We run shuttle loops in parks and on campuses, and we build and repair our own vehicles. We need an autonomous electric minibus for short trips, with an operator on board.

1. Volume: ten a year.
2. Seven seated and eight standing passengers, 1,125 kg in all. Gross mass under 5,000 kg (class M2).
3. It parks in a 5.5 m bay and passes our wash hall's door, 2.90 m high. With its doors open it takes up no more than 2.4 m of path width.
4. It runs at up to 25 km/h, restarts fully laden on a 15% hill and turns within a 16 m circle.
5. Six hours of service between charges. Our posts give 11 kW overnight, or CCS type 2. The drive must be of the 400 V, 150 kW class that our workshop already services.
6. Wheelchair access for 300 kg, the operator helping: doorway 1,050 mm clear, floor at most 400 mm above the road, slope to a 150 mm kerb no more than 12%.
7. Handholds 32 to 35 mm across that take a 600 N pull.
8. It carries our autonomy supplier's set: seven lidars, eleven cameras, four radars, an inertial unit and three satellite antennas, seeing all round.
9. No single electrical fault may take away steering or braking.
10. Outdoors all year, -20 to +40 °C, with rain and road salt.
11. The battery must come out within half a shift, without opening the cabin, and with no live contacts exposed.
12. Cost aim: 220,000 euros each, tooling included.

Our shop welds, machines, cuts and folds sheet, bends tube, lays up laminates, thermoforms, routes, prints plastics and paints. Regular suppliers offer castings, forgings, extrusions, mouldings, rubber, glass, circuit boards and vehicle components.

**Design reasoning**

**What fifteen people and a pothole ask for**

I take 3,500 kg empty, so 4,625 kg laden. The heaviest wheel is taken at 1,280 kg, or 12.6 kN, and a pothole doubles that.

On a 15% hill the bus needs 45.4 kN x 0.148 + 0.5 kN rolling = 7.2 kN. Six hours on 58 kWh allows a mean of 9.7 kW for driving, heating and computers together.

**Where the floor, battery and ramp go**

The nose points to -y and the door is on the right, -x.

| Choice | Taken | Rejected, and why |
|---|---|---|
| Floor | 351 mm between the axles, decks at 614 mm over them | Flat at 614 mm: misses the 400 mm limit |
| Seats | Five on the decks, two low | All on the low floor: another row of about 800 mm makes 5.8 m, too long for the bay |
| Battery | Two trays under the floor, either side of the ramp | One central tray: takes the ramp's bay |
| Heat pump | Sunk in a roof well | On the roof: 2,780 + 150 = 2,930 mm, too high for the wash hall |
| Door | Two leaves that move out 102 mm, then slide | Swinging leaves: each is about 700 mm wide and would sweep the path |
| Steering | Front wheels only | All four: a second rack, not needed for 16 m |

**A frame without press tools**

At ten a year I weld S355 box tube: sills 60 x 100 x 6, cross members 50 x 150 x 6. Laser-cut sheet closes it. Saw cuts and flat blanks need no dies, which serves the cost aim.

The spring towers are the hard spots. A rear spring sees 2 x 12.6 x 540/434 = 31 kN, from the levers about the arm's pivot. Its 20 mm plate spans 450 mm and is 200 mm wide: 31,000 x 450/4 / 13,333 mm³ = 262 MPa, against 345 at that thickness. The housing sheet under it helps.

**Wheels, steering and drive**

The front has struts and plate wishbones, the rear trailing arms. The springs stand inside the wheel housings. The wishbones hang on a bolted subframe; the trailing arms pivot on the frame's rear bulkhead member. The front springs are 94 N/mm, so the payload lowers the front by 2,760 N / 94 = 29 mm, within 70 mm of travel.

| Axis | Needs | Has |
|---|---|---|
| Rear wheels | 7.2 kN at the road | 310 N m x 11.5 / 0.347 m = 10.3 kN peak |
| Steering rack | An estimated 533 N m a wheel on the spot, at levers of 98 and 148 mm at full lock: 9.0 kN | 12 kN, 16 peak |
| Door, outward | About 50 N for weight and acceleration, plus seals | 300 N, 600 peak |
| Door leaves | About 20 N to accelerate, plus friction | 150 N, 300 peak |
| Ramp slide | About 160 N to lift its nose again on the way in, plus friction of about 26 kg on rails | 450 N, 900 peak |

The transaxle, hubs, brakes and rack are bought car and van units. Developing our own for ten buses would break the cost aim.

**A door held at top and foot**

Both leaves hang from one roller rail on a carrier that slides out. A left- and right-hand screw opens them together, 600 mm each. A leaf's weight puts 91 N m on its carriage, and a 300 N shove 1.3 m lower adds 390 N m. The carriage is rated for 605 N m.

The foot must follow the top outward. A turning column beside each leaf has two equal arms, whose rollers run in channels on the leaf.

**A ramp that fits between the batteries**

The ramp slides out level on two rails. Rollers under cam tracks let its nose down over the last 150 mm. Five 30 x 30 x 3 aluminium ribs carry it. On a kerb, 300 kg in the middle gives 2,943 N x 0.984 m / 4 = 724 N m. Over 5 x 2,447 mm³ that is 59 MPa if all share, but 148 MPa if two ribs take it all. Welded 6063-T6 yields near 65 MPa, so the ramp must be welded in S355 (355/148 = 2.4), and its slide drive worked out again for the weight.

**Skin and pieces**

| Pieces | Material | Process | What it asks of the shape |
|---|---|---|---|
| Frame tubes | S355 | Sawn, welded; three corner pieces bent in S235 | Straight members, plain cuts |
| Decks, housings, brackets | S235, S355 | Laser, fold | Constant thickness |
| Curved body and roof panels | ABS 4 mm, roof band 6 mm | Vacuum forming, routing | Draft; inside corners of 5.5 mm |
| Flat roof-band panels, linings | ABS | Routing | Flat |
| Battery trays | Aluminium | Laser, saw, weld | Bolted from below |
| Door leaves | 6063-T6 tube | Saw, weld | Glass and skin bonded on |
| Poles, door rails | S355 tube 32 x 2 | Saw, bend | One bend radius |
| Sensor pods | PA12 | Powder printing | Free shape |

Laminate would also do for the skin, but each panel would cost hours of lay-up. Forming moulds are cheap enough for ten sets a year. The end roof cap and the sill cover each serve twice, turned round. Panels and glass lie on 4 mm polyurethane beads, which take up the frame's scatter.

**Power that stays when one feed fails**

Nine modules of 44 V and 6.44 kWh give 396 V and 58 kWh. Each tray has its own contactors and service plug, so its sockets are dead before it drops.

Two 12 V batteries back up the converter. The rack has two motors on separate feeds, and the brake modulator can brake with its own pump if the booster fails.

High-voltage cables run under the floor, except those to the charge inlet and the heat pump. The pump's cable climbs the left rear pillar. The looms of the roof's sensors and displays run round behind the band. Coolant links the pump, trays, drive and radiator, and two 16 mm hoses drain the roof well.

**Building and servicing it**

Weld and paint the frame. Bolt up the axles, then the ramp and trays from below. Fit the electrical units, floor, door gear, wall linings and seats, then hang the leaves. The ceiling and handrails follow. Bond the skin and glass, then the roof, and fit the wheels last. The trays and 12 V batteries drop out downward. Bonded panels must be cut free for repair, which is the price of a skin with hardly any visible screws.

**Check against the brief**

| Target | Verdict |
|---|---|
| Ten a year | Suited by process choice: no dies; shop hours for each bus to be worked out |
| 15 people, under 5,000 kg | Not shown: 4,625 kg rests on the 3,500 kg I take; add up all pieces, with the changes below, then weigh the first bus |
| 5.5 m bay | Met: 5,012 mm |
| 2.90 m door | Met: 2,842 mm with hatches ajar |
| 2.4 m with doors open | Met: 2,176 mm |
| 25 km/h, 15% restart | Speed met: about 2,200 rpm, with full torque up to 4,600. Restart met on motor force, 10.3 against 7.2 kN, if the half-shafts are confirmed |
| 16 m circle | Met by calculation: front corner sweeps about 13.9 m |
| Six hours | To be tested, above all in frost |
| 11 kW and CCS; 400 V, 150 kW | Met: 58 kWh / 11 kW = 5.3 hours plus losses; CCS type 2 inlet; 400 V, 150 kW transaxle |
| Doorway, floor | Met: 1,189 mm between the seals, against 1,050; 351 mm, against 400 |
| Ramp load | **Missed** if two ribs take it all, as welds soften the ribs; to be tested in S355 |
| 12% to a kerb | **Missed** empty: 146 mm over 997 mm is 15%; about 12% laden |
| Handholds | Tubes met by calculation: 32 mm, 214 MPa of 355 in the poles; the bonded consoles under the door rails to be tested |
| Sensor set | Carried in full; coverage to be tested |
| Single fault | Provided for in the feeds; **missed** in steering, as one computer, one bus and one earth strap serve both motors. Each must be doubled, then tested |
| -20 to +40 °C, rain, salt | **Missed** for heat at the roof band's beads and joints and at the joint in the left side; the other panels' beads in heat, frost, rain and salt to be tested |
| Battery out in half a shift | From below, once the ramp's pan is off to reach the inner coolant plugs, and dead with the contactors open; but pulling the service plug means lifting a cover in the cabin floor, so the plug must move to where it is reached from below. Time to be tested |
| 220,000 euros | Not costed: pieces, hours and tooling must be added up before release; served by bought car units, formed ABS, and sawn and laser-cut pieces |

These weak spots are still open:

- **Ramp:** a 12% ramp would be about 1,220 mm long. With its 205 mm motor it overruns the 1,355 mm bay. To a level road the slope is 31%, so the operator must help. A 300 kg chair pulls back there with 2,943 N x 0.296 = 871 N, too much for one person: the control must keep the ramp in where there is no kerb, except in an emergency with a second helper, so level stops need a kerb. There is no kneeling suspension. It must be added, to sink 40 mm at stops: (146 - 40)/997 = 10.6%, with room for a bus lighter than I take it; its lifters and pump add cost. The floor also lies about 20 mm above the ramp's inner end, a short steep rise over the threshold seal. A hinged plate must bridge it, of a length to be worked out. The model that follows has none of the changes I ask for yet, here or above and below, and all of them hold up its release.
- **Roof band:** the longest panel, 2,379 mm, grows about 2 mm at each end over 20 K, and about 6 mm over the 60 K that a black panel can warm in the sun, too far for its 4 mm bead. The band must be laid up in glass-fibre laminate, despite the hours, as that grows about a third as much. Its corner joint is 1 mm and must be opened for the 2 mm that remain, as must the band's other joints and the 2 mm joint between the left side panel and the rear wing. The 2,470 mm sill covers and the left side's belt strip, which is longer still, shrink about 4 mm at each end in frost, as much as their beads are thick: unless the adhesive's shear limit allows that, they need laminate too.
- **Steering:** the wheels turn 39 and 34 degrees. That difference is smaller than true rolling asks, so tyres scrub at full lock; the angle of the steering arms must be worked out again.
- **Half-shafts:** at 1,780 N m, 28 mm shafts see 413 MPa in shear. The supplier must confirm this, or the inverter must limit torque. The hill's 7.2 kN still asks about 290 MPa; if that is too much, the shafts must be thicker.

design.py (build123d, millimetres) builds the pieces and their assembly, and ends with product, the parts list, where each made piece names the folder of its shop programs. Its other words: bodies: what moves as one, the first standing still; joins: how the copies of a body hold; joints: a tree, each at 0 in the pose drawn; stops: copies that meet at the end of a range; loops: pins that close a linkage; couples: gears, screws, belts and cables; followers: pushed along until they touch; rolls: how it runs on the floor; springs: their two ends; cables: drawn only; order: each copy with the way it comes from, and how far; show: about six seconds of the product at work; along: threaded on before the wire is fixed; bends: pressed aside as the other moves; carries: the load of its use; yearly: how many are made in a year; spec: the ratings, loads, sizes and flows of such a product; drives: what moves each axis; tools: tool points with their payload. Part 1 of 10:

FILE: design.py
from math import asin, atan2, ceil, copysign, cos, degrees, hypot, pi, radians, sin, sqrt, tan
from typing import Callable, NamedTuple

from build123d import *


# ---- Main sizes
HALF_W, HALF_L, CORNER = 1020, 2496, 390          # plan of the frame below the belt
FRONT_AXLE, REAR_AXLE, TYRE_R = -1700, 1750, 347  # 215/55 R18
LEAN, RAKE = 1.75, 3                              # of the sides and of the screens, degrees
SCREEN_Y, SCREEN_R, SCREEN_Z, SCREEN_TAPER = 2468, 365, 1100, 0.074
SILL_BOTTOM, SILL_TOP = 175, 275
BEAD, BEAD_W = 4, 28                              # polyurethane under the skin and the glass, set by spacer pads
BOND = 0.15                                       # tape or a film of adhesive under trim, lamps and linings
DOORWAY = 720                                     # half of its width
X, Y, Z = Vector(1, 0, 0), Vector(0, 1, 0), Vector(0, 0, 1)
ADD, CUT, KEEP = Mode.ADD, Mode.SUBTRACT, Mode.INTERSECT
SIDES = (1, -1)                                   # left, right
ENDS = (-1, 1)                                    # front, rear
CLEAR = {3: 3.4, 4: 4.5, 5: 5.5, 6: 6.6, 8: 9, 10: 11, 12: 13.5, 14: 15, 16: 17}
PITCH = {3: 0.5, 4: 0.7, 5: 0.8, 6: 1, 8: 1.25, 10: 1.5, 12: 1.75, 14: 2, 16: 2}
BOLT_HEADS = {6: (10, 4), 8: (13, 5.3), 10: (16, 6.4), 12: (18, 7.5), 14: (21, 8.8)}
CAP_HEADS, BUTTON_HEADS = {3: 5.5, 4: 7, 5: 8.5, 6: 10, 8: 13}, {4: 7.6, 5: 9.5, 6: 10.5, 8: 14}
NUTS = {10: (16, 8.4, 11.4), 12: (18, 10.8, 14.4), 14: (21, 12.8, 17), 16: (24, 14.8, 19.6)}
RIVET_NUTS = {4: (6, 9), 5: (7, 11), 6: (9, 13), 8: (11, 15), 10: (13, 19)}   # hole, length as set
WASHERS = {6: (6.4, 12, 1.6), 8: (8.4, 16, 1.6)}
ONE, LEFT_RIGHT, FORE_AFT = [(1, 1)], [(1, 1), (-1, 1)], [(1, -1), (1, 1)]   # mirror images: (side, end)
TURNED, ALL_FOUR = [(-1, -1), (1, 1)], [(1, -1), (-1, -1), (1, 1), (-1, 1)]
# ---- Skin below the belt, here vacuum-formed ABS
SKIN, GLASS, SEAM = 4, 6, 4
FACE, GLAZED = BEAD + SKIN, BEAD + GLASS          # their outer faces, from the frame's
HEM, KNEE, CHIN = 262, 372, 70                    # lower edge, the crease above it, and how far the ends tuck in
BELT_LOW, BELT_REAR, BELT_HIGH, SHOULDER = 995, 1135, 1175, 20
COWL_X, COWL_SEAM = 785, 10
ARCH_Y, ARCH_Z, ARCH_R = (FRONT_AXLE + 28, REAR_AXLE - 20), 335, 437
FLARE, FLARE_R, LIP_R, LIP_ANGLE = 21, (400, 680), 75, 50
WING_PULL, CHARGE_WING_PULL, ROUTER_R = 12, 7, 5.5
LAMP_BAND, LAMP_BAND_X, VENT_X = (625, 842), 925, 880
SLOT_X, SLOT_Z, PLATE_NOTCH = 680, (408, 510), (150, 710, 300)
RECESS = 8
RECESSED = BEAD - BOND - RECESS                   # the outer face of the dark panels, from the frame's
LED_X, LAMP_Z, LED_H, GRILLE_Z = 565, 777, 70, (640, 712)
HEADLAMP_X, HEADLAMP = (646, 775), 90
RADAR_X, RADAR_Z, RADAR = (-550, 0, 550), 458, (85, 80, 34)
REAR_RADAR = (-90, 425)
REPEATER_Y, REPEATER_Z, REPEATER = -2190, 820, (150, 34)
FLAPS, FLAP_Z, FLAP_W = (-812, 900), (440, 815), 125
CHARGE_FLAP = (1530, 1015, 215, 120)              # y, z, length, height
STRIP_Z, STRIP_END, SIDE_JOINT = 997, 1741, 1020  # the joint in the left side is set by the router's table
TAIL_SEAM, TAIL_NOTCH = -380, (-222, 640, 482)
TAIL_LAMP_X, TAIL_LAMP_Z, TAIL_LED_Z, TAIL_LINE_Z = 922, (825, 1028), 982, 872
INDICATOR_X, POSITION_X, REAR_LAMP_H = 680, (786, 868), 56
TAIL_WEB, LINE_SLOT, STOP_LAMP_X = 20, 14, (640, 755)   # the windows behind the rear lenses
LENS_GAP = 0.6                                    # all round the two long rear lenses, in their bezel
REVERSING_AT, REVERSING = (45, 311), (218, 36, 10)
VALANCE_TUCK, VALANCE_Y = 55, (2115, 2172)
# ---- Glass and roof band
GLASS_TOP, GLASS_STEP, STEP_X = 2288, 2155, (392, 551)
BAND_TOP, BAND_X, BAND_Y, CORNER_PULL = 2580, 760, 2100, 35
A_SEAM = ((-1850, 1050), (-2100, 2290))           # (y, z)
SLANT_SEAM = ((-872, 1185), (350, 2356))
DISPLAY_Z, DISPLAY_H = 2427, 164
SMALL_DISPLAY, LARGE_DISPLAY, SIDE_DISPLAY = 366, 558, 1120
DISPLAYS = {SMALL_DISPLAY: [(-1, -273), (1, 345)], LARGE_DISPLAY: [(-1, 376), (1, -385)]}   # (end, x)
SIDE_DISPLAY_Y, REAR_DISPLAY_Y = {1: 1020, -1: -1480}, 1350
SENSOR_Z, DOME_X = 2462, 650
DOOR_DOME_Y, SIDE_DOME_Y, SIDE_CAMERA_Y, REAR_COLUMN_X = -430, 1960, -670, 30
WIPER_X, WIPER_Z = 630, 2288
# ---- Roof
ROOF_EDGE, ROOF_TOP = 2583, 2780
ROOF_FOOT, ROOF_CROWN, ROOF_BLEND = (963, 2406, 269), (765, 1905, 200), 30   # half width, half length, corner radius
ROOF_SEAMS = (-1184, 400, 1184)
HATCH_Y, HATCH = 1510, (1040, 580, 130)
RIB_X, RIB_Y, RIB_R, RIB_H = [200 * k for k in range(-3, 4)], (-1080, 300), 45, 9
WELL_Y, WELL, WELL_FLOOR = 790, (1120, 620), 2620
PUMP_BOLTS = [(x, WELL_Y + y) for x in (-400, 400) for y in (-170, 170)]
AIR_PORTS, AIR_D, PUMP_LEAD = [(x, WELL_Y) for x in (-200, 200)], 194, (0, WELL_Y)
KERB, KERB_W, WELL_DRAINS, DRAIN_D = (850, 400, 20), 50, [(side * 480, WELL_Y + 120) for side in SIDES], 16   # the air holes lie inside a kerb, the drains outside it
ANTENNAS, ANTENNA_TAPE = [(-650, WELL_Y), (650, WELL_Y), (500, -1130)], 0.1
FLAT_X, FLAT_Y, CORNER_ARC = HALF_W - CORNER, HALF_L - CORNER, CORNER * pi / 2
HALF_WAY = 2 * (FLAT_X + CORNER_ARC + FLAT_Y)
# ---- Welded frame of S355 box tube (width, height, wall) and sheet
SILL, CROSS, RAIL, END_BEAM, WAIST = (60, 100, 6), (50, 150, 6), (80, 100, 6), (60, 100, 6), (80, 40, 5)
PILLAR, SLANT_PILLAR, LOWER_RING, UPPER_RING, LIGHT_TUBE = (50, 80, 5), (50, 120, 5), (50, 70, 5), (50, 50, 4), (40, 40, 4)
SHEET = 4
SILL_END, SILL_IN = 1200, HALF_W - SILL[0]
CROSS_Y, BULKHEAD_Y, CROSS_BOTTOM, CROSS_TOP, BEARER_X = 530, 1130, 185, 335, 420
CROSS_Z, STEP_Y, PAN_TOP = (CROSS_BOTTOM + CROSS_TOP) / 2, BULKHEAD_Y - CROSS[0] / 2, CROSS_TOP + SHEET
RAIL_X, RAIL_BOTTOM, RAIL_TOP = 450, 510, 610
DECK_TOP, BEAM_FACE, ARCH_END_Y, ARCH_END_X = RAIL_TOP + SHEET, HALF_L + RECESSED - SKIN - BEAD, 2100, HALF_W + 10
THRESHOLD, LIP_X, KICK_Z = (100, 12), -972, 345
SCREEN_TUBE, CROSS_TUBE, BATTEN = (30, 30, 3), (40, 30, 2), (20, 30, 2)
CORNER_BOW, CORNER_BOW_Z = (26, 12), GLASS_TOP + SEAM / 2
SCREEN_RAIL_Z, HOOP_Z, BEND_LEG, PROP_X = {-1: 1030, 1: 1195}, 1200, 60, 615   # under the windscreen, right and left; under the rear screens
ROOF_TUBE_Y, TRIMMER_X, BATTEN_Y = (-1760, -1260, -1184, -790, -400, 0, 400, 1184, 1260, 1760), 480, (-1110, -770, 0, 1110)
WAIST_BOTTOM, WAIST_TOP, WAIST_IN = 900, 940, HALF_W - WAIST[0]
HOUSING_Y, HOUSING_HALF, HOUSING_KNEE, HOUSING_FLAT, HOUSING_TOP, HOUSING_IN = 1690, 470, 700, 250, 1000, RAIL_X + RAIL[0] / 2
HOUSING_R, TOWER_X, TOWER = 8, 708, (200, 20)
UPRIGHT_X, POST_Y, SIDE_SHEET = 583, (1170, 390, 990), 3
CAGE_DEEP, PILLAR_Y, A_PILLAR_Y = PILLAR[0], DOORWAY + PILLAR[1] / 2, (-1826, -2078)
WINDOW_Z, LOWER_Z, UPPER_Z, HEADER_Z, RING_Y, RING_X = 1330, 2300, 2555, 2320, 2125, 680
BOW_Y, ROOF_BEARER_X, BEARER_END, ROOF_UNDER = (400, 1180, 1830), 680, 1780, ROOF_TOP - SKIN - BEAD
BOW_BOTTOM, BOW_TOP = UPPER_Z - UPPER_RING[1] / 2, UPPER_Z + UPPER_RING[1] / 2
SILL_Z, RAIL_Z, WAIST_Z, WAIST_X = SILL_BOTTOM + SILL[1] / 2, RAIL_BOTTOM + RAIL[1] / 2, WAIST_BOTTOM + WAIST[1] / 2, HALF_W - WAIST[0] / 2
BEAM_Y, BEARER_BOTTOM = BEAM_FACE - END_BEAM[0] / 2, ROOF_UNDER - LIGHT_TUBE[1]
HOSE_X, VENT_PORT, CABLE_HOLE, BUSH_BORE = 310, -230, 25, 20
INNER_PORTS, OUTER_PORTS = (HOSE_X, 640, 720, 810, 900), (-140, -50, 40, 130, 220, HOSE_X, VENT_PORT)   # x of the holes in the cross and bulkhead members
SOCKET_D, PLUG_D, PLUG_DEEP, PLUG_GRIP, HEADER_OUT = 36, 28, 20, 35, 21   # a tray's sockets, and the plugs that reach them through those holes
DUCT_Z, INLET_PORTS, PILLAR_PORTS = (1100, 2232), (1250, 1290, 1330), (STRIP_END - 16, STRIP_END + 16)
DECK_HOLE, DECK_PORTS, HOSE_PORTS = 50, [(side * 330, 2260) for side in SIDES], [(side * 240, 2240) for side in SIDES]
# ---- Subframes, suspension, steering and drive
SUB, SUB_TOP, SUB_Y, SUB_CROSS_Y, SUB_POST_Y = (60, 60, 5), SILL_BOTTOM + 60, (1165, 2320), (1500, 2150), (1310, 2240)
PAD, PAD_T, FLANGE_T, PAD_BOLT = (80, 150), 15, 12, 55
LUG_REACH, LUG_T, EYE, BUSH, SLEEVE = 55, 8, (50, 50), 40, (24, 60)                 # eye and sleeve: diameter, length
ARM_PIVOT_X, ARM_Z, ARM_SPREAD, ARM_T = RAIL_X + SUB[0] / 2 + LUG_REACH, 205, 110, 15
BALL_JOINT, BALL_D, TOP_Z = Vector(865, FRONT_AXLE - 10, ARM_Z), 40, HOUSING_TOP - 22
TRAVEL, ROD_D, DAMPER_D, COIL = 70, 22, 52, (66, 6)                                  # coil: radius, turns
FRONT_SPRING, REAR_SPRING = (19, 94, 317), (21, 141, 310)                            # wire, N/mm, free length
SPRING_LONG, SEAT_BELOW, GLAND_BELOW = 235, 34, 189                                  # along the strut, from its top
RACK_Y, RACK_Z, RACK_BALL, RACK_TRAVEL, TIE_BALL = -1565, 330, 440, 94, 30
TIE_END = Vector(812, -1545, RACK_Z)                                                 # full lock turns the wheels 39 and 34 degrees
LOWER_STUD, TIE_STUD = (24, 30, 52, 16), (18, 25, 45, 12)                            # neck, the knuckle's two faces over the ball, thread
TRAIL_PIVOT, BLADE_X, BLADE_T = Vector(0, BULKHEAD_Y + CROSS[0] / 2 + LUG_REACH, 250), (535, TOWER_X), 20
TRAIL_TUBE, TRAIL_TUBE_AT, DAMPER_EYE, REAR_TRAVEL = (101.6, 10), 420, (470, 95), 58   # along and above the arm
ROLL_BAR_D, ROLL_BAR_AT, ROLL_PLATE, ROLL_BOLT = 28, 215, (150, 50, 12), 55
CARRIER_X, CARRIER_T, HUB_BOLT, CALIPER_BOLT = 905, 20, 44, (108, 60)
WHEEL_FACE, STUD_R, SPIGOT, DISC_D = 75, 56, 57, 330                                 # five M14 x 1.5 on PCD 112, centre bore 57.1
WHEEL_SEAT, WHEEL_CONE = WHEEL_FACE + 22, 8
WHEEL_MIDDLE, TYRE_W, RIM_R, RIM_W = 30, 215, 228.6, 190                             # 7.5J x 18 ET45
INNER_CV_X, OUTER_CV_X, CV_BALL = 270, 845, 60
MOTOR_AT, MOUNT, MOUNTS = (REAR_AXLE + 200, 375), (70, 30), [(0, SUB_CROSS_Y[0]), (-200, SUB_CROSS_Y[1]), (200, SUB_CROSS_Y[1])]
MOUNT_TOP, GEAR_FEET, GEAR_FOOT, BALL_BOLTS, FORK = SUB_TOP + PAD_T, 220, 16, (55, 145), 80
MOTOR_FOOT, REBOUND, MOUNT_SLEEVE, MOUNT_CAP = 40, (60, 12), 22, 4                   # each foot is held captive between two rubbers
# ---- Sliding plug door
PLUG, LEAF_TRAVEL, LEAF_DEEP = 102, 600, 40
STILE, LEAF_RAIL, STILE_Y, LEAF_Z, SKIN_RAIL_Z = (LEAF_DEEP, 60, 4), (LEAF_DEEP, 40, 3), (52, DOORWAY - 38), (SILL_TOP + 9.3, GLASS_TOP - 4), (SILL_TOP + 28, WAIST_Z)
# Profile rails: height over all, the rail's width and height, the seat and size of its screws, the carriage's length and width, and its holes
GUIDE, ROLLER_GUIDE = (30, 20, 17.5, 9, 5, 78, 44, (36, 32)), (36, 23, 23.6, 15, 6, 98, 48, (35, 35))
GUIDE_H = GUIDE[0]
DOOR_ARM_Y, DOOR_ARM_BOTTOM, DOOR_POST_X = BOW_Y[0], HEADER_Z - 16, -600
CARRIER_TOP = DOOR_ARM_BOTTOM - GUIDE_H
CARRIER_BOTTOM, DOOR_CARRIER_X = CARRIER_TOP - 10, (-900, -670)
PLUG_BLOCK_X, PLUG_RAIL, LEAF_RAIL_X = -715, (-880, -660), -858
HANGER_TOP, HANGER_T, HANGER_W = CARRIER_BOTTOM - ROLLER_GUIDE[0], 10, 84
DOOR_SCREW_X, DOOR_SCREW_Z, DOOR_NUT, DOOR_LEAD = -800, HANGER_TOP + 13, 50, 10
DRIVE_END_Y, DRIVE_END_HOLE = LEAF_TRAVEL + 87, 8   # the middle screw locates the drive; the two at its ends stand in wide holes, on washers
ACTUATOR_Y, ACTUATOR_Z, ACTUATOR_X = 200, CARRIER_TOP + 36, -700
# A column beside each leaf turns two equal arms, whose rollers run in the leaf's channels: its foot moves out with its top, and is held there
COLUMN_D, COLUMN_Y, COLUMN_DEEP, COLUMN_Z = 28, DOORWAY - 30, 102, (410, 2203)
PIVOT_LONG, PIVOT_WASHER = 15, (13, 20, 2)        # the column hangs from its upper bracket, with a washer on each face; its foot floats both ways in the lower one
GUIDE_ARM, GUIDE_T, GUIDE_BELOW, CHANNEL, CHANNEL_Z = 160, 10, 19.5, (28, 26, 4), (450, 2070)
COLUMN_FLOAT, COLUMN_HANG = (PIVOT_LONG - GUIDE_T) / 2, PIVOT_LONG - PIVOT_WASHER[2] - GUIDE_T
SEAL_SQUEEZE = 0.2                                # the seals are drawn as the shut door squeezes them
DOOR_BUTTONS, BUTTON_Z = (440, 550), 1236
BUTTON_HOLE = 12                                  # through the pane, for a button's lead; the button's adhesive ring seals it
LEAD_HOLE, LEAD_INSET = 10, 25                    # where that lead passes the middle rail
# ---- Ramp
RAMP_LONG, RAMP_HALF, RAMP_TOP, RAMP_RIB, RAMP_RIB_Y, CROSS_RIB_X = 1000, 461, CROSS_TOP - 5, (30, 30, 3), (0, 223, 446), (-30, -110)
RAMP_PIVOT_X, RAMP_TRAVEL, RAMP_TILT, RAMP_BLOCK_X, RAMP_GUIDE_Z, RAMP_SCREW_Z, RAMP_LEAD = 50, 1060, 19, 150, 302, 255, 10
RAMP_LANDS = 1043                                 # the stroke at which its nose meets a level road; the rest lets it down into a gutter
RAMP_UNDER, RAMP_WALL = RAMP_TOP - SHEET - RAMP_RIB[1], CROSS_Y - CROSS[0] / 2
RAIL_BED, RAIL_LONG = 2, 1150                     # epoxy, cast on the welded members against a jig that holds the two seats flat and parallel
RAMP_SEAT, PAN_T, PAN_TAB, TAB_Z = RAMP_WALL - RAIL_BED, 3, (80, 25, 10), 192
TAB_X, TAB_Y = (-880, -500, -100, 300), 220
RAMP_PIVOT_Z, CHEEK_T, BRIDGE_T, STOP_REACH = RAMP_UNDER + RAMP_RIB[1] / 2, 10, 6, 60
# Rollers on two tail levers run under cam tracks: they keep the ramp level, and let its nose down over the last part of the stroke
TAIL_ROLLER, ROLLER, LEVER_Y, LEVER_T, POST_D, CAM_T, CAM_H, CAM_STROKE = (105, -100), (22, 12), 453, 10, 25, 12, 30, 150
RAMP_PIN = 35                                     # a pin's shoulder spans the gap to its cheek, the side rib, the ramp's play and a washer
RAMP_FLOAT = RAMP_PIN - (RAMP_SEAT - GUIDE_H - CHEEK_T - RAMP_HALF) - RAMP_RIB[0] - PIVOT_WASHER[2]
POST_LONG = RAMP_WALL - RAMP_FLOAT - 1 - ROLLER[1] - LEVER_Y - LEVER_T / 2
# ---- Wiper
WIPER_SWEEP, WIPER_KNEE, WIPER_TIP, BLADE_LONG, WIPER_LIFT = 80, (-420, -112), (-750, -130), 700, 36
# ---- Battery, power units and control
TRAY_Y, TRAY_HALF, TRAY_WALL, TRAY_H, TRAY_BASE = (CROSS_Y + BULKHEAD_Y) / 2, (945, 270), 12, 128, 8
MODULE, COOLER_T, MODULE_X, MODULE_Y, GASKET_T = (590, 225, 108), 8, (-610, 0, 610), 120, 2
COOLER_HOLE, LID_HOLE = 12, 6.5                   # wide, as their screws stand up to 1,800 apart
SERVICE_AT, SERVICE_D, FLOOR_HATCH = Vector(-150, -40), 56, 130   # a service plug on each tray's contactor box, under a cover in the floor
BOARD_T, CONTROLLER, CONTROLLER_HOLES, CASE_WALL = 1.6, (140, 100), (64, 44), 3
PLUG_PEGS = [(-11.5, -45.3), (2.1, -45.3), (6.8, -45.3), (6.2, 45.3), (13.9, 45.3)]  # the pegs of the Micro-Fit 3.0 headers
INSERTS = [(u * CONTROLLER_HOLES[0], v * CONTROLLER_HOLES[1], 14) for u in SIDES for v in SIDES] + [(u * (CONTROLLER[0] / 2 + 10), 0, 40) for u in SIDES]
CHARGER, BATTERY_12V, COMPUTER, RADIATOR = (330, 420, 120), (278, 175, 190), (420, 190, 180), (560, 70, 250)
FUSE_BOX, INERTIAL, BOOSTER, PUMP, SENSOR_HUB = (140, 100, 70), (70, 60, 40), (150, 140, 130), (110, 110, 90), (220, 120, 50)
MODULATOR, MODULATOR_AT, RADIATOR_Y, HOOD_T = (140, 90, 100), Vector(420, -2370, DECK_TOP), 140 - HALF_L, 2
HORN, HORN_AT = (90, 70, 50), Vector(-820, -2260, RAIL_TOP)   # under the front deck, open to the road
HOOD_HOLES = ((-2265, 840, 25), (-2240, 760, 25), (-2356, 664, 12))   # y, z, d: two hoses and the fans' lead
CRADLE_Y, CRADLE_HALF, CRADLE_FLOOR, UNIT_ANCHOR, ANCHOR_HOLES = -1940, 200, 370, (30, 360, 12), 160   # the 12 V batteries drop out from under the front deck
FLAP_HINGE, FLAP_OPEN, INLET_LEADS = Vector(12.5 - CHARGE_FLAP[2] / 2, 0, -4), 90, ((26, 18), (0, 18), (-26, 12))   # leads: height, diameter
# ---- Lamps, displays and sensors
LED_BOARD, LED_GRID, LED_PITCH, LED_HOLE_X, BOARD_PLATE = (276, 64), (12, 4), (23, 16.5), 115, (1190, 130, 3)
HEADLAMP_FACE, HEADLAMP_DEEP = (2494, 2470), 70
BOARDS_Y, DIFFUSER, LAMP_LEAD, PAD_DEEP = BEAM_FACE - 40, (2 * LED_X, LED_H + 36, 3), (-330, 40), 6
DISPLAY_DEEP, DISPLAY_EARS, DISPLAY_STRAP = CAGE_DEEP + BEAD, (LOWER_Z + 16, UPPER_Z), 72
POD_WALL, POD_DEEP, POD_RIM, CAMERA, DOME, CORNER_LIDAR = 3, 46, 14, (32, 32, 44), (100, 30), (112, 72, 60)
PLATE_HOLDER, NUMBER_PLATE = (178, 682, 274, 2446), (520, 114)
HATCH_LIFT, HATCH_SHUT, HATCH_POSTS = 48, 20, [(x, y) for x in (-430, 430) for y in (-140, 140)]   # the lid's underside over the roof, ajar and shut
HEAT_PUMP, PUMP_BASE = (960, 470, 150), WELL_FLOOR + BOND + SKIN + KERB[2] + GASKET_T
# ---- Cabin
PLY, LINING, TRIM_SHEET = 12, 3, 2
FLOOR_TOP, PEDESTAL_H, PEDESTAL, ANCHOR = PAN_TOP + BOND + PLY, 416, (100, 300, 8), (30, 260, 12)
FRONT_SEATS, LOW_SEATS, REAR_SEATS = [(380, -1500), (-80, -1500)], [(620, -790), (160, -790)], [(x, 1800) for x in (-438, 0, 438)]
SEAT_W, PEDESTAL_X, PARTITION = 430, 380, (-130, 900, 1500)
CONSOLE, CONSOLE_Z, FITTING_Z = (120, 160, 3), (WAIST_TOP + 10, 2190), (2020, 1680, 1480)
COVE_X, COVE_Y, COVE_Z, COVE_OUT, DOOR_COVER_X = 670, BOW_Y[2] + 36, 2200, 898, 440
COVE_FLANGE, WING_T = 60, 2
CABIN_CAMERA_AT = (100, 2260)                     # y, z: on the middle cove, facing the doorway
CEILING_Z = BOW_BOTTOM - BOND - LINING
GRAB_D, GRAB_WALL, GRAB_R, GRAB_FOOT, POLE_X, GRAB_Z = 32, 2, 64, (76, 5), 185, 1500
DASH = [(2200, DECK_TOP + 40), (2200, 1130), (2310, 1300), (2400, 1300)]
DASH_PORT_Z, DASH_HATCH, DASH_HATCH_Z = DECK_TOP + 50, (880, 280), 875
LIGHT_X, LIGHT_LEAD_Y, HUB_Y = (-340, 560), -980, 2050
SCREEN, SCREEN_AT = (190, 230, 60), (775, -2300, 1540)


# ==== Features and shared shapes
def clamp(value, low=0.0, high=1.0):
    return max(low, min(high, value))


def turned(degrees):
    return sin(radians(degrees)), cos(radians(degrees))


def frame(origin, z_dir, x_dir=None):
    """A plane at origin that faces z_dir; upright (Y up) unless x_dir is given."""
    z_dir = Vector(z_dir).normalized()
    x_dir = Vector(x_dir) if x_dir is not None else X if abs(z_dir.Z) > 0.99 else Z.cross(z_dir)
    return Plane(Vector(origin), (x_dir - z_dir * x_dir.dot(z_dir)).normalized(), z_dir)


def block(x0, x1, y0, y1, z0, z1, mode=ADD, r=0, along="z"):
    """Feature: a rectangle, with corner radius r, extruded along an axis."""
    middle, size = Vector(x0 + x1, y0 + y1, z0 + z1) / 2, (abs(x1 - x0), abs(y1 - y0), abs(z1 - z0))
    plane, (w, h, deep) = {"z": (Plane(middle, X, Z), size), "x": (Plane(middle, Y, X), size[1:] + size[:1]), "y": (Plane(middle, Z, Y), size[2:] + size[:2])}[along]
    with BuildSketch(plane.offset(-deep / 2)) as face:
        RectangleRounded(w, h, r) if r else Rectangle(w, h)
    extrude(face.sketch, deep, mode=mode)


def boss(start, end, d, mode=ADD):
    """Feature: a circle extruded from start to end."""
    way = Vector(end) - Vector(start)
    with BuildSketch(frame(start, way)) as face:
        Circle(d / 2)
    extrude(face.sketch, way.length, mode=mode)


def bore(start, end, d):
    boss(start, end, d, CUT)


def sphere(centre, d, mode=ADD, axis=Z):
    add(Solid.make_sphere(d / 2, frame(centre, axis)), mode=mode)


def spun(profile, plane=Plane.XY, mode=ADD):
    """Feature: a profile of (radius, height) points revolved about the plane's Z axis."""
    with BuildSketch(Plane(plane.origin, plane.x_dir, -plane.y_dir)) as half:
        with BuildLine():
            Polyline(*profile, close=True)
        make_face()
    revolve(half.sketch, Axis(plane.origin, plane.z_dir), mode=mode)


def prism(points, plane, deep, mode=ADD, r=0):
    """Feature: a polygon, with corner radius r, extruded along the plane's Z axis."""
    with BuildSketch(plane) as face:
        with BuildLine():
            Polyline(*points, close=True)
        make_face()
        if r:
            fillet(face.vertices(), r)
    extrude(face.sketch, deep, dir=plane.z_dir, mode=mode)


def folded(points, t, plane, deep, r=None):
    """Feature: sheet of thickness t along a mid-line, bent with inside radius r, extruded along the plane's Z axis."""
    points, r = [Vector(*p) for p in points], r or t
    ways = [(b - a).normalized() for a, b in zip(points, points[1:])]
    ends, edges = [], []
    for half in (t / 2, -t / 2):
        here = first = points[0] + Z.cross(ways[0]) * half
        for corner, a, b in zip(points[1:], ways, ways[1:]):
            hand, angle = copysign(1, a.cross(b).Z), radians(a.get_angle(b))
            start = corner - a * (r + t / 2) * tan(angle / 2)
            centre, radius = start + Z.cross(a) * hand * (r + t / 2), r + t / 2 - hand * half
            arc = [centre - Z.cross(w).normalized() * hand * radius for w in (a, a + b, b)]
            edges += [Edge.make_line(here, arc[0]), Edge.make_three_point_arc(*arc)]
            here = arc[2]
        ends.append((first, points[-1] + Z.cross(ways[-1]) * half))
        edges.append(Edge.make_line(here, ends[-1][1]))
    edges += [Edge.make_line(a, b) for a, b in zip(*ends)]
    extrude(plane * Face(Wire.combine(edges)[0]), deep, dir=plane.z_dir)


def across_x(x):
    """Sketch plane with (y, z) that is extruded toward +x."""
    return Plane((x, 0, 0), Y, X)


def across_y(y):
    """Sketch plane with (x, z) that is extruded toward -y."""
    return Plane((0, y, 0), X, -Y)


def side_x(z):
    return HALF_W - tan(radians(LEAN)) * (z - SILL_TOP)


def end_y(z):
    return SCREEN_Y - tan(radians(RAKE)) * (z - SCREEN_Z)


def corner_r(z):
    return SCREEN_R - SCREEN_TAPER * (z - SCREEN_Z)


def side_plane(side, y=0, z=SILL_TOP, out=0):
    """The leaning outer face of the cage on one side, Z outward and Y up."""
    return frame((side * side_x(z), y, z), (side * turned(LEAN)[1], 0, turned(LEAN)[0])).offset(out)


def end_plane(end, x=0, z=SCREEN_Z, out=0):
    """The raked outer face of the cage at one end, Z outward and Y up."""
    return frame((x, end * end_y(z), z), (0, end * turned(RAKE)[1], turned(RAKE)[0])).offset(out)


def on_plane(plane, point):
    return tuple(plane.to_local_coords(Vector(point)))[:2]


def plate(name, outline, t, r=0, holes=(), windows=()):
    """A flat plate about z = 0: outline, round holes (x, y, d), windows (x, y, w, h) and its screw holes."""
    with BuildPart() as piece:
        with BuildSketch() as flat:
            with BuildLine():
                Polyline(*outline, close=True)
            make_face()
            if r:
                fillet(flat.vertices(), r)
            for x, y, d in holes:
                disc((x, y), d)
            for x, y, w, h in windows:
                window((x, y), w, h, min(w, h) / 5)
        extrude(amount=t / 2, both=True)
        screw_holes(piece, name)
    return piece.part


def oblong(x0, x1, y0, y1):
    return [(x0, y0), (x1, y0), (x1, y1), (x0, y1)]


def centred(w, h):
    return oblong(-w / 2, w / 2, -h / 2, h / 2)


def bent(name, midline, t, length, r=None):
    """A folded sheet: its section lies in XY, and it runs along Z about z = 0."""
    with BuildPart() as piece:
        folded(midline, t, Plane.XY.offset(-length / 2), length, r)
        screw_holes(piece, name)
    return piece.part


def grid(us, vs, plane=Plane.XY):
    return [plane.from_local_coords((u, v, 0)) for u in us for v in vs]


def both(value):
    return -value, value


class Member(NamedTuple):
    """A sawn box tube. section: width along `across`, height, wall; cuts: the normals of its saw cuts; ports: cross holes (point, direction, d)."""
    start: Vector
    end: Vector
    section: tuple
    across: Vector
    copies: list = ONE
    cuts: tuple = (None, None)
    ports: tuple = ()

    @property
    def plane(self):
        return frame(self.start, Vector(self.end) - Vector(self.start), self.across)

    @property
    def length(self):
        return (Vector(self.end) - Vector(self.start)).length

    def cut(self, k):
        """The plane of the saw cut at the start (0) or end (1), facing along the tube."""
        normal = Z if self.cuts[k] is None else Vector(*(self.cuts[k].dot(axis) for axis in (self.plane.x_dir, self.plane.y_dir, self.plane.z_dir)))
        return Plane((0, 0, k * self.length), z_dir=normal * copysign(1, normal.Z))


def sawn(name):
    member = MEMBERS[name]
    w, h, wall = member.section
    with BuildPart() as tube:
        with BuildSketch(Plane.XY.offset(-w - h)):
            RectangleRounded(w, h, 1.5 * wall)
            RectangleRounded(w - 2 * wall, h - 2 * wall, 0.5 * wall, mode=CUT)
        extrude(amount=member.length + 2 * (w + h))
        split(bisect_by=member.cut(0), keep=Keep.TOP)
        split(bisect_by=member.cut(1), keep=Keep.BOTTOM)
        for point, way, d in member.ports:
            bore(*(member.plane.to_local_coords(Vector(point) + way * reach) for reach in both(w + h)), d)
        screw_holes(tube, name)
    return tube.part


def flipped(vector, side=1, end=1):
    vector = Vector(vector)
    return Vector(side * vector.X, end * vector.Y, vector.Z)


def reflected(plane, side=1, end=1, flat=False):
    """The plane's mirror image; a piece on it is turned over about its X axis, or, if flat, face for face."""
    origin, x, y, z = (flipped(v, side, end) for v in (plane.origin, plane.x_dir, plane.y_dir, plane.z_dir))
    return Plane(origin, x, x.cross(y) if flat else z)


def lay(name, planes, copies=ONE, flat=False):
    """Adds copies of a piece on each plane and on its mirror images."""
    planes = [planes] if isinstance(planes, Plane) else planes
    places.setdefault(name, []).extend(reflected(plane, *copy, flat).location for copy in copies for plane in planes)


def shifted(plane, way):
    return Plane(plane.origin + way, plane.x_dir, plane.z_dir)


def level(x, y, z):
    return Plane((x, y, z), X, Z)


def planes_of(name):
    return [Plane(place) for place in places[name]]


class Screw(NamedTuple):
    """seat: under the head, Z toward it; grip: from there to the hole in the piece `into`, which is tapped unless plain; wide: clearance holes over the usual size, by piece."""
    job: str
    copy: str
    seat: Plane
    d: int
    length: float
    grip: float
    through: list
    into: str
    body: str
    plain: bool = False
    wide: dict = {}


def fasten(job, kind, points, way, grip, through, into, body="frame", nuts=None, wide={}):
    """Adds screws such as "Bolt M10x30" that point along `way`, and their nuts. nuts: the job that sets rivet nuts, where the wall is too thin to tap."""
    d, length = map(int, kind.split(" M")[1].split("x"))
    for point in points:
        seat, rivet = frame(point, -Vector(way)), f"Rivet nut M{d}"
        lay(kind, seat)
        screws.append(Screw(job, f"{kind}-{len(places[kind])}", seat, d, length, grip, through, rivet if nuts else into, body, wide=wide))
        if nuts:
            lay(rivet, seat.offset(-grip))
            screws.append(Screw(nuts, f"{rivet}-{len(places[rivet])}", seat.offset(-grip), *RIVET_NUTS[d], 0, [], into, body, True))
        if into.startswith("Nut"):
            add_nut(job, into, frame(Vector(point) + Vector(way) * grip, way), body)


def on_washers(job, d, points, way, body="frame"):
    """Lays a washer on each point, and gives the points on top of them."""
    for point in points:
        add_nut(job, f"Washer M{d}", frame(point, -Vector(way)), body)
    return [Vector(point) - Vector(way) * WASHERS[d][2] for point in points]


def add_nut(job, kind, seat, body):
    lay(kind, seat)
    screws.append(Screw(job, f"{kind}-{len(places[kind])}", seat, 0, 0, 0, [], None, body))


def tapped(seat, d, length, into, plain=False):
    """Notes the tapped hole for a stud that is part of another piece, or a plain hole through one wall."""
    screws.append(Screw("", "", seat, d, length, 0, [], into, "", plain))


def screw_spots(name):
    """(screw, seat, way) in the piece's coordinates, for each screw that meets one of its copies."""
    for screw in screws:
        if name in (*screw.through, screw.into):
            for plane in planes_of(name):
                seat = plane.to_local_coords(screw.seat.origin)
                yield screw, seat, plane.to_local_coords(screw.seat.origin - screw.seat.z_dir) - seat


def screw_holes(piece, name):
    """Feature: the clearance holes and tapped holes of the screws that meet this piece."""
    box, holes = piece.part.bounding_box(optimal=False), {}
    for screw, seat, way in screw_spots(name):
        d, start, end = (screw.d, screw.grip, screw.length + (0 if screw.plain else 0.5 * screw.d + 1)) if name == screw.into else (screw.wide.get(name, CLEAR[screw.d]), 0, screw.grip)
        steps = [seat + way * (start + (end - start) * k / 20) for k in range(21)]
        if any(all(a - 0.1 < v < b + 0.1 for a, v, b in zip(box.min, step, box.max)) for step in steps):
            holes[tuple(round(v, 1) for v in (*steps[0], *steps[-1]))] = Solid.make_cylinder(d / 2, end - start + 0.5, frame(steps[0] - way * 0.5, way))
    if holes:
        add(list(holes.values()), mode=CUT)


def hexagon(flats, z0, z1):
    """Feature: a hexagon with chamfered corners."""
    with BuildSketch(Plane.XY.offset(z0)) as section:
        RegularPolygon(flats / 2, 6, major_radius=False)
    with BuildPart() as head:
        extrude(section.sketch, z1 - z0)
        r, edge = flats / 2, 0.08 * flats
        spun([(0, z0), (r - 0.01, z0), (r + edge, z0 + edge), (r + edge, z1 - edge), (r - 0.01, z1), (0, z1)], mode=KEEP)
    add(head.part)


def fastener(kind):
    """ISO 4017 bolt, ISO 4762 cap screw, ISO 7380 button screw, ISO 7040 nut, ISO 7089 washer or rivet nut."""
    style, size = kind.split(" M")
    d, length = (*map(int, size.split("x")), 0)[:2]
    with BuildPart() as piece:
        if style == "Nut":
            flats, high, collar = NUTS[d]
            hexagon(flats, 0, high)
            spun([(0, high), (0.47 * flats, high), (0.4 * flats, collar), (0, collar)])
            bore((0, 0, 0), (0, 0, collar), d)
        elif style == "Washer":
            hole, outside, t = WASHERS[d]
            spun(oblong(hole / 2, outside / 2, 0, t))
        elif style == "Rivet nut":  # a flush sleeve, without its countersunk head and the collar that forms behind the wall
            r, long = RIVET_NUTS[d][0] / 2, RIVET_NUTS[d][1]
            spun([(0.55 * d, 0), (r, 0), (r, 0.4 - long), (r - 0.4, -long), (d / 2, -long), (d / 2, 1.2 * d - long), (0.55 * d, 1.2 * d - long)])
        else:
            tip = min(0.6, 0.12 * d)
            spun([(0, -length), (d / 2 - tip, -length), (d / 2, tip - length), (d / 2, 0), (0, 0)])
            if style == "Wheel bolt":  # with a 60 degree cone
                spun([(0, 0), (CLEAR[d] / 2, 0), (CLEAR[d] / 2 + WHEEL_CONE * tan(pi / 6), WHEEL_CONE), (CLEAR[d] / 2 + WHEEL_CONE * tan(pi / 6), WHEEL_CONE + 3), (0, WHEEL_CONE + 3)])
                hexagon(17, WHEEL_CONE + 3, WHEEL_CONE + 15)
            elif style == "Bolt":
                hexagon(BOLT_HEADS[d][0], 0, BOLT_HEADS[d][1])
            else:
                r, high = (CAP_HEADS[d] / 2, d) if style == "Screw" else (BUTTON_HEADS[d] / 2, 0.55 * d)
                rim = [(r, 0.9 * high), (r - 0.1 * high, high)] if style == "Screw" else [(r, 0.15 * high), (0.9 * r, 0.4 * high), (0.42 * r, high)]
                spun([(0, 0), (r, 0), *rim, (0, high)])
                with BuildSketch(Plane.XY.offset(high)):
                    RegularPolygon(0.45 * r if style == "Screw" else 0.33 * r, 6, major_radius=False)
                extrude(amount=-0.55 * high, mode=CUT)
    return piece.part


def girth(s):
    """Point and outward normal of the plan at distance s round the body from the middle of the nose."""
    s = (s + HALF_WAY) % (2 * HALF_WAY) - HALF_WAY
    side, s = copysign(1, s), abs(s)
    angle = clamp((s - FLAT_X) / CORNER, 0, pi / 2) + clamp((s - FLAT_X - CORNER_ARC - 2 * FLAT_Y) / CORNER, 0, pi / 2)
    normal = Vector(side * sin(angle), -cos(angle))
    return Vector(side * min(s, FLAT_X, HALF_WAY - s), clamp(s - HALF_WAY / 2, -FLAT_Y, FLAT_Y)) + normal * CORNER, normal


def nose(x):
    return x if abs(x) <= FLAT_X else copysign(FLAT_X + CORNER * asin((abs(x) - FLAT_X) / CORNER), x)


def tail(x):
    return HALF_WAY - nose(x)


def flank(side, y):
    return side * (HALF_WAY / 2 + y)


def belt_at(x, y):
    """Height of the belt line: low at the right front, climbing across the cowl and along the right side."""
    right = BELT_LOW + (BELT_REAR - BELT_LOW) * clamp((y + FLAT_Y) / (2 * FLAT_Y))
    return right + (BELT_HIGH - right) * clamp((x + COWL_X) / (2 * COWL_X) if y < 0 else (x + HALF_W) / CORNER)


def belt(s):
    return belt_at(*tuple(girth(s)[0])[:2])


def eased(t, width):
    return 0 if t < -width else t if t > width else (t + width) ** 2 / (4 * width)


def relief(s, z):
    """How far the skin stands out of the plan: arch flares, chin and shoulder."""
    y = abs((s + HALF_WAY) % (2 * HALF_WAY) - HALF_WAY) - HALF_WAY / 2
    t = clamp((FLARE_R[1] - min(hypot(y - centre, z - ARCH_Z) for centre in ARCH_Y)) / (FLARE_R[1] - FLARE_R[0]))
    return FLARE * t ** 3 * (10 - 15 * t + 6 * t * t) - CHIN * girth(s)[1].Y ** 2 * eased(KNEE - z, 12) / (KNEE - HEM) - eased(z - belt(s) + SHOULDER, 8)


def skin_point(s, z, out):
    point, normal = girth(s)
    up, along = relief(s, z + 0.5) - relief(s, z - 0.5), relief(s + 0.5, z) - relief(s - 0.5, z)
    step = (out - FACE) * hypot(1, up, along) / (1 + up * up)
    return point + normal * (FACE + relief(s, z) + step) + Z * (z - up * step)


def body_section(s, out, spare):
    """An upright section of the body below the belt: chin, crease, flank, blend and shoulder."""
    levels = [HEM - 25 - 8 * spare, KNEE - 12, KNEE + 12, belt(s) - SHOULDER - 8, belt(s) - SHOULDER + 8, belt(s) + 14 + 8 * spare]
    runs = [[skin_point(s, a + (b - a) * i / n, out) for i in range(n + 1)] for a, b, n in zip(levels, levels[1:], (2, 2, 12, 2, 2))]
    back = girth(s)[0] - girth(s)[1] * (200 + 20 * spare)
    corners = [runs[-1][-1], back + Z * (runs[-1][-1].Z + 20 * spare), back + Z * (runs[0][0].Z - 20 * spare), runs[0][0]]
    return Wire([Edge.make_spline(run, parameters=list(range(len(run)))) for run in runs] + [Edge.make_line(a, b) for a, b in zip(corners, corners[1:])])


def arch_lip(plane, inset, deep):
    """Feature: the rolled lip of a wheel arch, revolved about the plane's Y axis."""
    (sin0, cos0), r = turned(LIP_ANGLE), LIP_R - inset
    arc = [(ARCH_R + LIP_R * sin0 - r * turned(angle)[0], r * turned(angle)[1] - LIP_R * cos0) for angle in (LIP_ANGLE, LIP_ANGLE / 2, 4)]
    with BuildSketch(plane) as half:
        with BuildLine():
            ThreePointArc(*arc)
            Polyline(arc[2], (arc[2][0], 50), (0, 50), (0, -deep), (arc[0][0] - (deep + arc[0][1]) * cos0 / sin0, -deep), arc[0])
        make_face()
    revolve(half.sketch, Axis(plane.origin, plane.y_dir), mode=CUT)


def lower_body(s0, s1, out, spare=0):
    """The body below the belt between two places: one loft for each flat, corner and flare, less the wheel arch lips."""
    s0, s1 = s0 - 70 - 23 * spare, s1 + 80 + 37 * spare
    flares = [flank(1, ARCH_Y[0] + FLARE_R[1]), flank(1, ARCH_Y[1] - FLARE_R[1])]
    marks = [FLAT_X, flank(1, -FLAT_Y), flares[0] - 110, *flares, flares[1] + 110, flank(1, FLAT_Y), tail(FLAT_X), tail(-FLAT_X)]
    stops = [s0, *sorted(side * s for s in marks for side in SIDES if s0 + 5 < side * s < s1 - 5), s1]
    faces = []
    for a, b in zip(stops, stops[1:]):
        middle = abs(a + b) / 2
        count = 1 if middle < FLAT_X or flares[0] < middle < flares[1] or tail(FLAT_X) < middle < tail(-FLAT_X) else max(4, ceil((b - a) / 55))
        span = Solid.make_loft([body_section(a + (b - a) * k / count, out, spare) for k in range(count + 1)]).faces()
        faces += span[:-2] + span[-2:-1] * (a == s0) + span[-1:] * (b == s1)
    with BuildPart() as body:
        add(Solid(Shell(faces)))
        for side in SIDES:
            for y in ARCH_Y:
                if s0 - ARCH_R < flank(side, y) < s1 + ARCH_R:
                    arch_lip(Plane((side * HALF_W, y, ARCH_Z), -Z, -side * Y), FACE - out, 40 + 5 * spare)
    return body.part


def tail_lamp_body(inset, spare=0):
    out = FACE + BOND + SKIN - inset
    with BuildPart() as body:
        with BuildSketch(Plane.XY.offset(TAIL_LAMP_Z[0] - 60 - 10 * spare)):
            RectangleRounded(2 * (HALF_W + out), 2 * (HALF_L + out), CORNER + out)
        extrude(amount=TAIL_LAMP_Z[1] - TAIL_LAMP_Z[0] + 120 + 20 * spare)
    return body.part


def upper_body(out, spare=0):
    """The glasshouse and roof band: leaning sides, raked ends and conical corners."""
    with BuildPart() as body:
        for z in (BELT_LOW - 50 - 10 * spare, BAND_TOP + 40 + 10 * spare):
            with BuildSketch(Plane.XY.offset(z)):
                RectangleRounded(2 * (side_x(z) + out), 2 * (end_y(z) + out), corner_r(z) + out)
        loft(ruled=True)
    return body.part


def roof_body(inset, spare=0):
    """The roof: a hipped slope all round, blended into the flat top."""
    rise = ROOF_TOP - ROOF_EDGE
    runs = [(a - b) / rise for a, b in zip(ROOF_FOOT, ROOF_CROWN)]
    with BuildPart() as body:
        for k in range(-2 - spare, 21):
            u = k * (rise + ROOF_BLEND) / 20
            climb = clamp((rise + ROOF_BLEND - u) / (2 * ROOF_BLEND), 1e-4)
            slopes = [atan2(climb, run) for run in (*runs[:2], (runs[0] + runs[1]) * sqrt(0.5) - runs[2] * (sqrt(2) - 1))]
            drop = inset * cos(slopes[2])
            side, end, hip = ((inset - drop * cos(a)) / sin(a) for a in slopes)
            walls = side, end, ((side + end) * sqrt(0.5) - hip) / (sqrt(2) - 1)
            w, l, r = (foot - run * u - wall for foot, run, wall in zip(ROOF_FOOT, runs, walls))
            with BuildSketch(Plane.XY.offset(ROOF_EDGE + u - eased(u - rise, ROOF_BLEND) - drop)):
                RectangleRounded(2 * w, 2 * l, r)
        loft()
    return body.part


def ribbed_roof_body(inset, spare=0):
    z = ROOF_TOP + RIB_H - RIB_R
    with BuildPart() as body:
        add(roof_body(inset, spare))
        r, length = RIB_R - inset, RIB_Y[1] - RIB_Y[0]
        for x in RIB_X:
            with BuildSketch(Plane.XY.offset(z)):
                with Locations((x, sum(RIB_Y) / 2)):
                    SlotCenterToCenter(length, 2 * r, rotation=90)
                    Rectangle(2 * r, length + 4 * r, align=(Align.MIN, Align.CENTER), mode=KEEP)
            revolve(axis=Axis((x, 0, z), Y))
        roots = [e for e in body.edges() if abs(e.center().Z - ROOF_TOP + inset) < 0.01 and abs(e.center().X) < RIB_X[-1] + RIB_R and abs(e.center().Y) < RIB_R - RIB_Y[0]]
        fillet(roots, 16 + inset)
    return body.part


def well_roof_body(inset, spare=0):
    with BuildPart() as well:
        for z in (WELL_FLOOR + BOND + SKIN - inset, ROOF_TOP + 10):
            grow = inset * hypot(1, 0.25) - 0.25 * (ROOF_TOP - z)
            with BuildSketch(Plane.XY.offset(z)):
                with Locations((0, WELL_Y)):
                    RectangleRounded(WELL[0] + 2 * grow, WELL[1] + 2 * grow, 100 + grow)
        loft(ruled=True)
        fillet(well.edges().group_by(Axis.Z)[0], 18 + inset)
    with BuildPart() as body:
        add(roof_body(inset, spare))
        add(well.part, mode=CUT)
        rim = [e for e in body.edges(Select.LAST) if abs(e.center().Z - ROOF_TOP + inset) < 0.01]
        fillet(rim, 22 - inset)
    return body.part


def valance_body(inset, spare=0):
    """The undertray round one end, upside down as it is formed: z = 0 is its underside."""
    high = HEM - SEAM / 2 - (SILL_BOTTOM - FACE)
    with BuildPart() as body:
        for z in (-inset, -high - 20 - 10 * spare):
            tuck = VALANCE_TUCK * (1 + z / high) + inset * hypot(1, VALANCE_TUCK / high)
            with BuildSketch(Plane.XY.offset(z)):
                RectangleRounded(2 * (HALF_W + BEAD + FLARE - 6 - tuck), 2 * (HALF_L + BEAD - CHIN - tuck), CORNER - 15 - tuck)
        loft(ruled=True)
        fillet(body.edges().group_by(Axis.Z)[-1], 24 - inset)
    return body.part


class Panel(NamedTuple):
    """A formed panel. plane: where it lies, with Z along the pull; body(inset, spare): the solid under its face."""
    plane: Plane
    body: Callable
    wall: float = SKIN

    def under(self, inset, spare=0):
        return self.body(inset, spare).transform_shape(self.plane.forward_transform)

    def seen(self, s, z):
        return on_plane(self.plane, skin_point(s, z, FACE))

    def seam(self, s, top=None, bottom=HEM, ease=0):
        """An upright edge from the bottom up, by default to the belt; ease widens the seam at chin and shoulder."""
        levels = [z for z in (KNEE, belt(s) - SHOULDER) if bottom < z < (top or belt(s))]
        return [self.seen(s + ease * (z in (HEM, belt(s))), z) for z in (bottom, *levels, top or belt(s))]

    def belt_line(self, *places):
        return [self.seen(s, belt(s)) for s in places]

    def arch(self, side, k):
        return on_plane(self.plane, (side * HALF_W, ARCH_Y[k], ARCH_Z))


def lower_panel(s0, s1, pull, out=FACE, wall=SKIN):
    """pull: degrees round from the nose toward the left side."""
    plane = frame(girth((s0 + s1) / 2)[0], (turned(pull)[0], -turned(pull)[1], 0))
    return Panel(plane, lambda inset, spare: lower_body(s0, s1, out - inset, spare), wall)


def band_panel(plane):
    return Panel(plane, lambda inset, spare: upper_body(GLAZED - inset, spare), GLASS)


def trim_line(points):
    """Sketch feature: a polygon whose inside corners keep the router bit's radius."""
    points = [Vector(*p) for p in points]
    if sum(a.cross(b).Z for a, b in zip(points, points[1:] + points[:1])) < 0:
        points.reverse()
    hollow = [b for a, b, c in zip(points[-1:] + points, points, points[1:] + points[:1]) if (b - a).normalized().cross((c - b).normalized()).Z < -0.15]
    face = Face(Wire.make_polygon(points))
    corners = [v for v in face.vertices() if any((Vector(v) - p).length < 1e-3 for p in hollow)]
    add(face.fillet_2d(ROUTER_R, corners) if corners else face)


def window(centre, w, h, r=ROUTER_R, mode=CUT):
    """Sketch feature: a rounded rectangle."""
    with Locations(centre):
        RectangleRounded(w, h, r, mode=mode)


def disc(centre, d, mode=CUT):
    """Sketch feature: a circle."""
    with Locations(centre):
        Circle(d / 2, mode=mode)


def formed(panel, trim, deep=600):
    """The panel's wall inside its trim line, with its windows cut."""
    outer, inner, face = panel.under(0), panel.under(panel.wall, 1), trim.face().moved(Pos(0, 0, -deep))
    with BuildPart() as piece:
        add(outer)
        extrude(Face(face.outer_wire()), 2 * deep, dir=Z, mode=KEEP)
        add(inner, mode=CUT)
        if face.inner_wires():
            extrude([Face(hole) for hole in face.inner_wires()], 2 * deep, dir=Z, mode=CUT)
    return piece.part

def seam_y(line, z):
    (y0, z0), (y1, z1) = line
    return y0 + (y1 - y0) * (z - z0) / (z1 - z0)


def corner_plane(side, end):
    """Faces out of a corner of the roof band, at the height of the sensors."""
    out, r = Vector(side * turned(CORNER_PULL)[0], end * turned(CORNER_PULL)[1]), corner_r(SENSOR_Z)
    return frame(Vector(side * (side_x(SENSOR_Z) - r), end * (end_y(SENSOR_Z) - r), SENSOR_Z) + out * (r + GLAZED), out)


def band_point(side, end, x, z, out):
    """The point of the band's corner at a given |x|."""
    r = corner_r(z)
    return Vector(side * x, end * (end_y(z) - r + sqrt((r + out) ** 2 - max(x - side_x(z) + r, 0) ** 2)), z)


def display_plane(end, x):
    return end_plane(end, x, DISPLAY_Z, BEAD)


POD_PLANES = {
    "front dome": end_plane(-1, -DOME_X, SENSOR_Z, GLAZED + BOND),
    "rear dome": end_plane(1, DOME_X, SENSOR_Z, GLAZED + BOND),
    "door dome": side_plane(-1, DOOR_DOME_Y, SENSOR_Z, GLAZED + BOND),
    "side dome": side_plane(1, SIDE_DOME_Y, SENSOR_Z, GLAZED + BOND),
    "side camera": side_plane(1, SIDE_CAMERA_Y, SENSOR_Z + 20, GLAZED + BOND),
    "front column": end_plane(-1, 0, DISPLAY_Z + 8, GLAZED + BOND),
    "rear column": end_plane(1, REAR_COLUMN_X, DISPLAY_Z, GLAZED + BOND),
}
POD_WINDOWS = {"front dome": (22, 156, 110), "rear dome": (22, 156, 110), "door dome": (22, 156, 110), "side dome": (0, 110, 110),
               "side camera": (0, 42, 42), "front column": (0, 42, 134), "rear column": (0, 86, 160)}   # offset, width, height
CORNER_WINDOW, CORNER_CAMERA = (128, 86), (82, 42, 36)   # the camera's cup: how far outboard of the lidar, width, depth


def pod_window(plane, pod):
    """Sketch feature: the hole in the band that a sensor pod's cup passes."""
    shift, w, h = POD_WINDOWS[pod]
    window(on_plane(plane, POD_PLANES[pod].from_local_coords((shift, 0, 0))), w + 2, h + 2, min(w, h) / 2 if "dome" in pod else 8)


COWL = lower_panel(nose(-COWL_X), nose(COWL_X), 0)
BUMPER = lower_panel(nose(-LAMP_BAND_X), nose(VENT_X), 0)
FASCIA = lower_panel(nose(-LAMP_BAND_X - 10), nose(LAMP_BAND_X + 10), 0, RECESSED)
RIGHT_FRONT_WING = lower_panel(flank(-1, -DOORWAY), -FLAT_X, WING_PULL - 90)
LEFT_FRONT_WING = lower_panel(FLAT_X, flank(1, SLANT_SEAM[0][0]), 90 - WING_PULL)
RIGHT_REAR_WING = lower_panel(-tail(FLAT_X), flank(-1, DOORWAY), -90 - CHARGE_WING_PULL)
LEFT_REAR_WING = lower_panel(flank(1, SIDE_JOINT), tail(FLAT_X), 90 + WING_PULL)
LEFT_SIDE_PANEL = lower_panel(flank(1, ARCH_Y[0] + 200), flank(1, SIDE_JOINT), 90)
TAIL_PANEL = lower_panel(tail(COWL_X), tail(TAIL_SEAM), 180)
TAIL_CORNER = lower_panel(tail(TAIL_SEAM), tail(-COWL_X), 180)
PLATE_RECESS = lower_panel(tail(TAIL_NOTCH[1] + 110), tail(TAIL_NOTCH[0] - 110), 180, RECESSED)
TAIL_BEZEL = TAIL_LENS = Panel(frame(HALF_L * Y, Y), tail_lamp_body)
FRONT_DOOR_SKIN = lower_panel(flank(-1, 0), flank(-1, -DOORWAY), -90)
REAR_DOOR_SKIN = lower_panel(flank(-1, DOORWAY), flank(-1, 0), -90)
FRONT_BAND, REAR_BAND = (band_panel(end_plane(end, 0, DISPLAY_Z)) for end in ENDS)
LEFT_FRONT_BAND_CORNER, LEFT_REAR_BAND_CORNER, RIGHT_FRONT_BAND_CORNER, RIGHT_REAR_BAND_CORNER = (band_panel(corner_plane(side, end)) for side in SIDES for end in ENDS)
ROOF_CAP, RIBBED_ROOF, WELL_ROOF = (Panel(Plane.XY, body) for body in (roof_body, ribbed_roof_body, well_roof_body))
FRONT_VALANCE = REAR_VALANCE = Panel(Plane.XY, valance_body)


SIDE_OUT, SIDE_UP, END_OUT = side_plane(1).z_dir, side_plane(1).y_dir, end_plane(1).z_dir


def on_side(y, z, deep=CAGE_DEEP / 2, up=0):
    """A point inside the left face of the cage."""
    return Vector(side_x(z), y, z) - SIDE_OUT * deep + SIDE_UP * up


def on_end(x, z, deep=CAGE_DEEP / 2, up=0):
    return end_plane(1, x, z).from_local_coords((0, up, -deep))


def at_height(y, z):
    """The point of the cage's middle plane that lies at height z."""
    return on_side(y, z + z - on_side(y, z).Z)


def side_rail(y0, y1, z, section, copies, cuts=(None, None)):
    return Member(on_side(y0, z, section[0] / 2), on_side(y1, z, section[0] / 2), section, SIDE_OUT, copies, cuts)


def pillar(y0, y1, section, copies=ONE):
    """From the waist rail to the lower ring."""
    return Member(at_height(y0, WAIST_TOP), on_side(y1, LOWER_Z, up=-LOWER_RING[1] / 2), section, SIDE_OUT, copies, (Z, SIDE_UP))
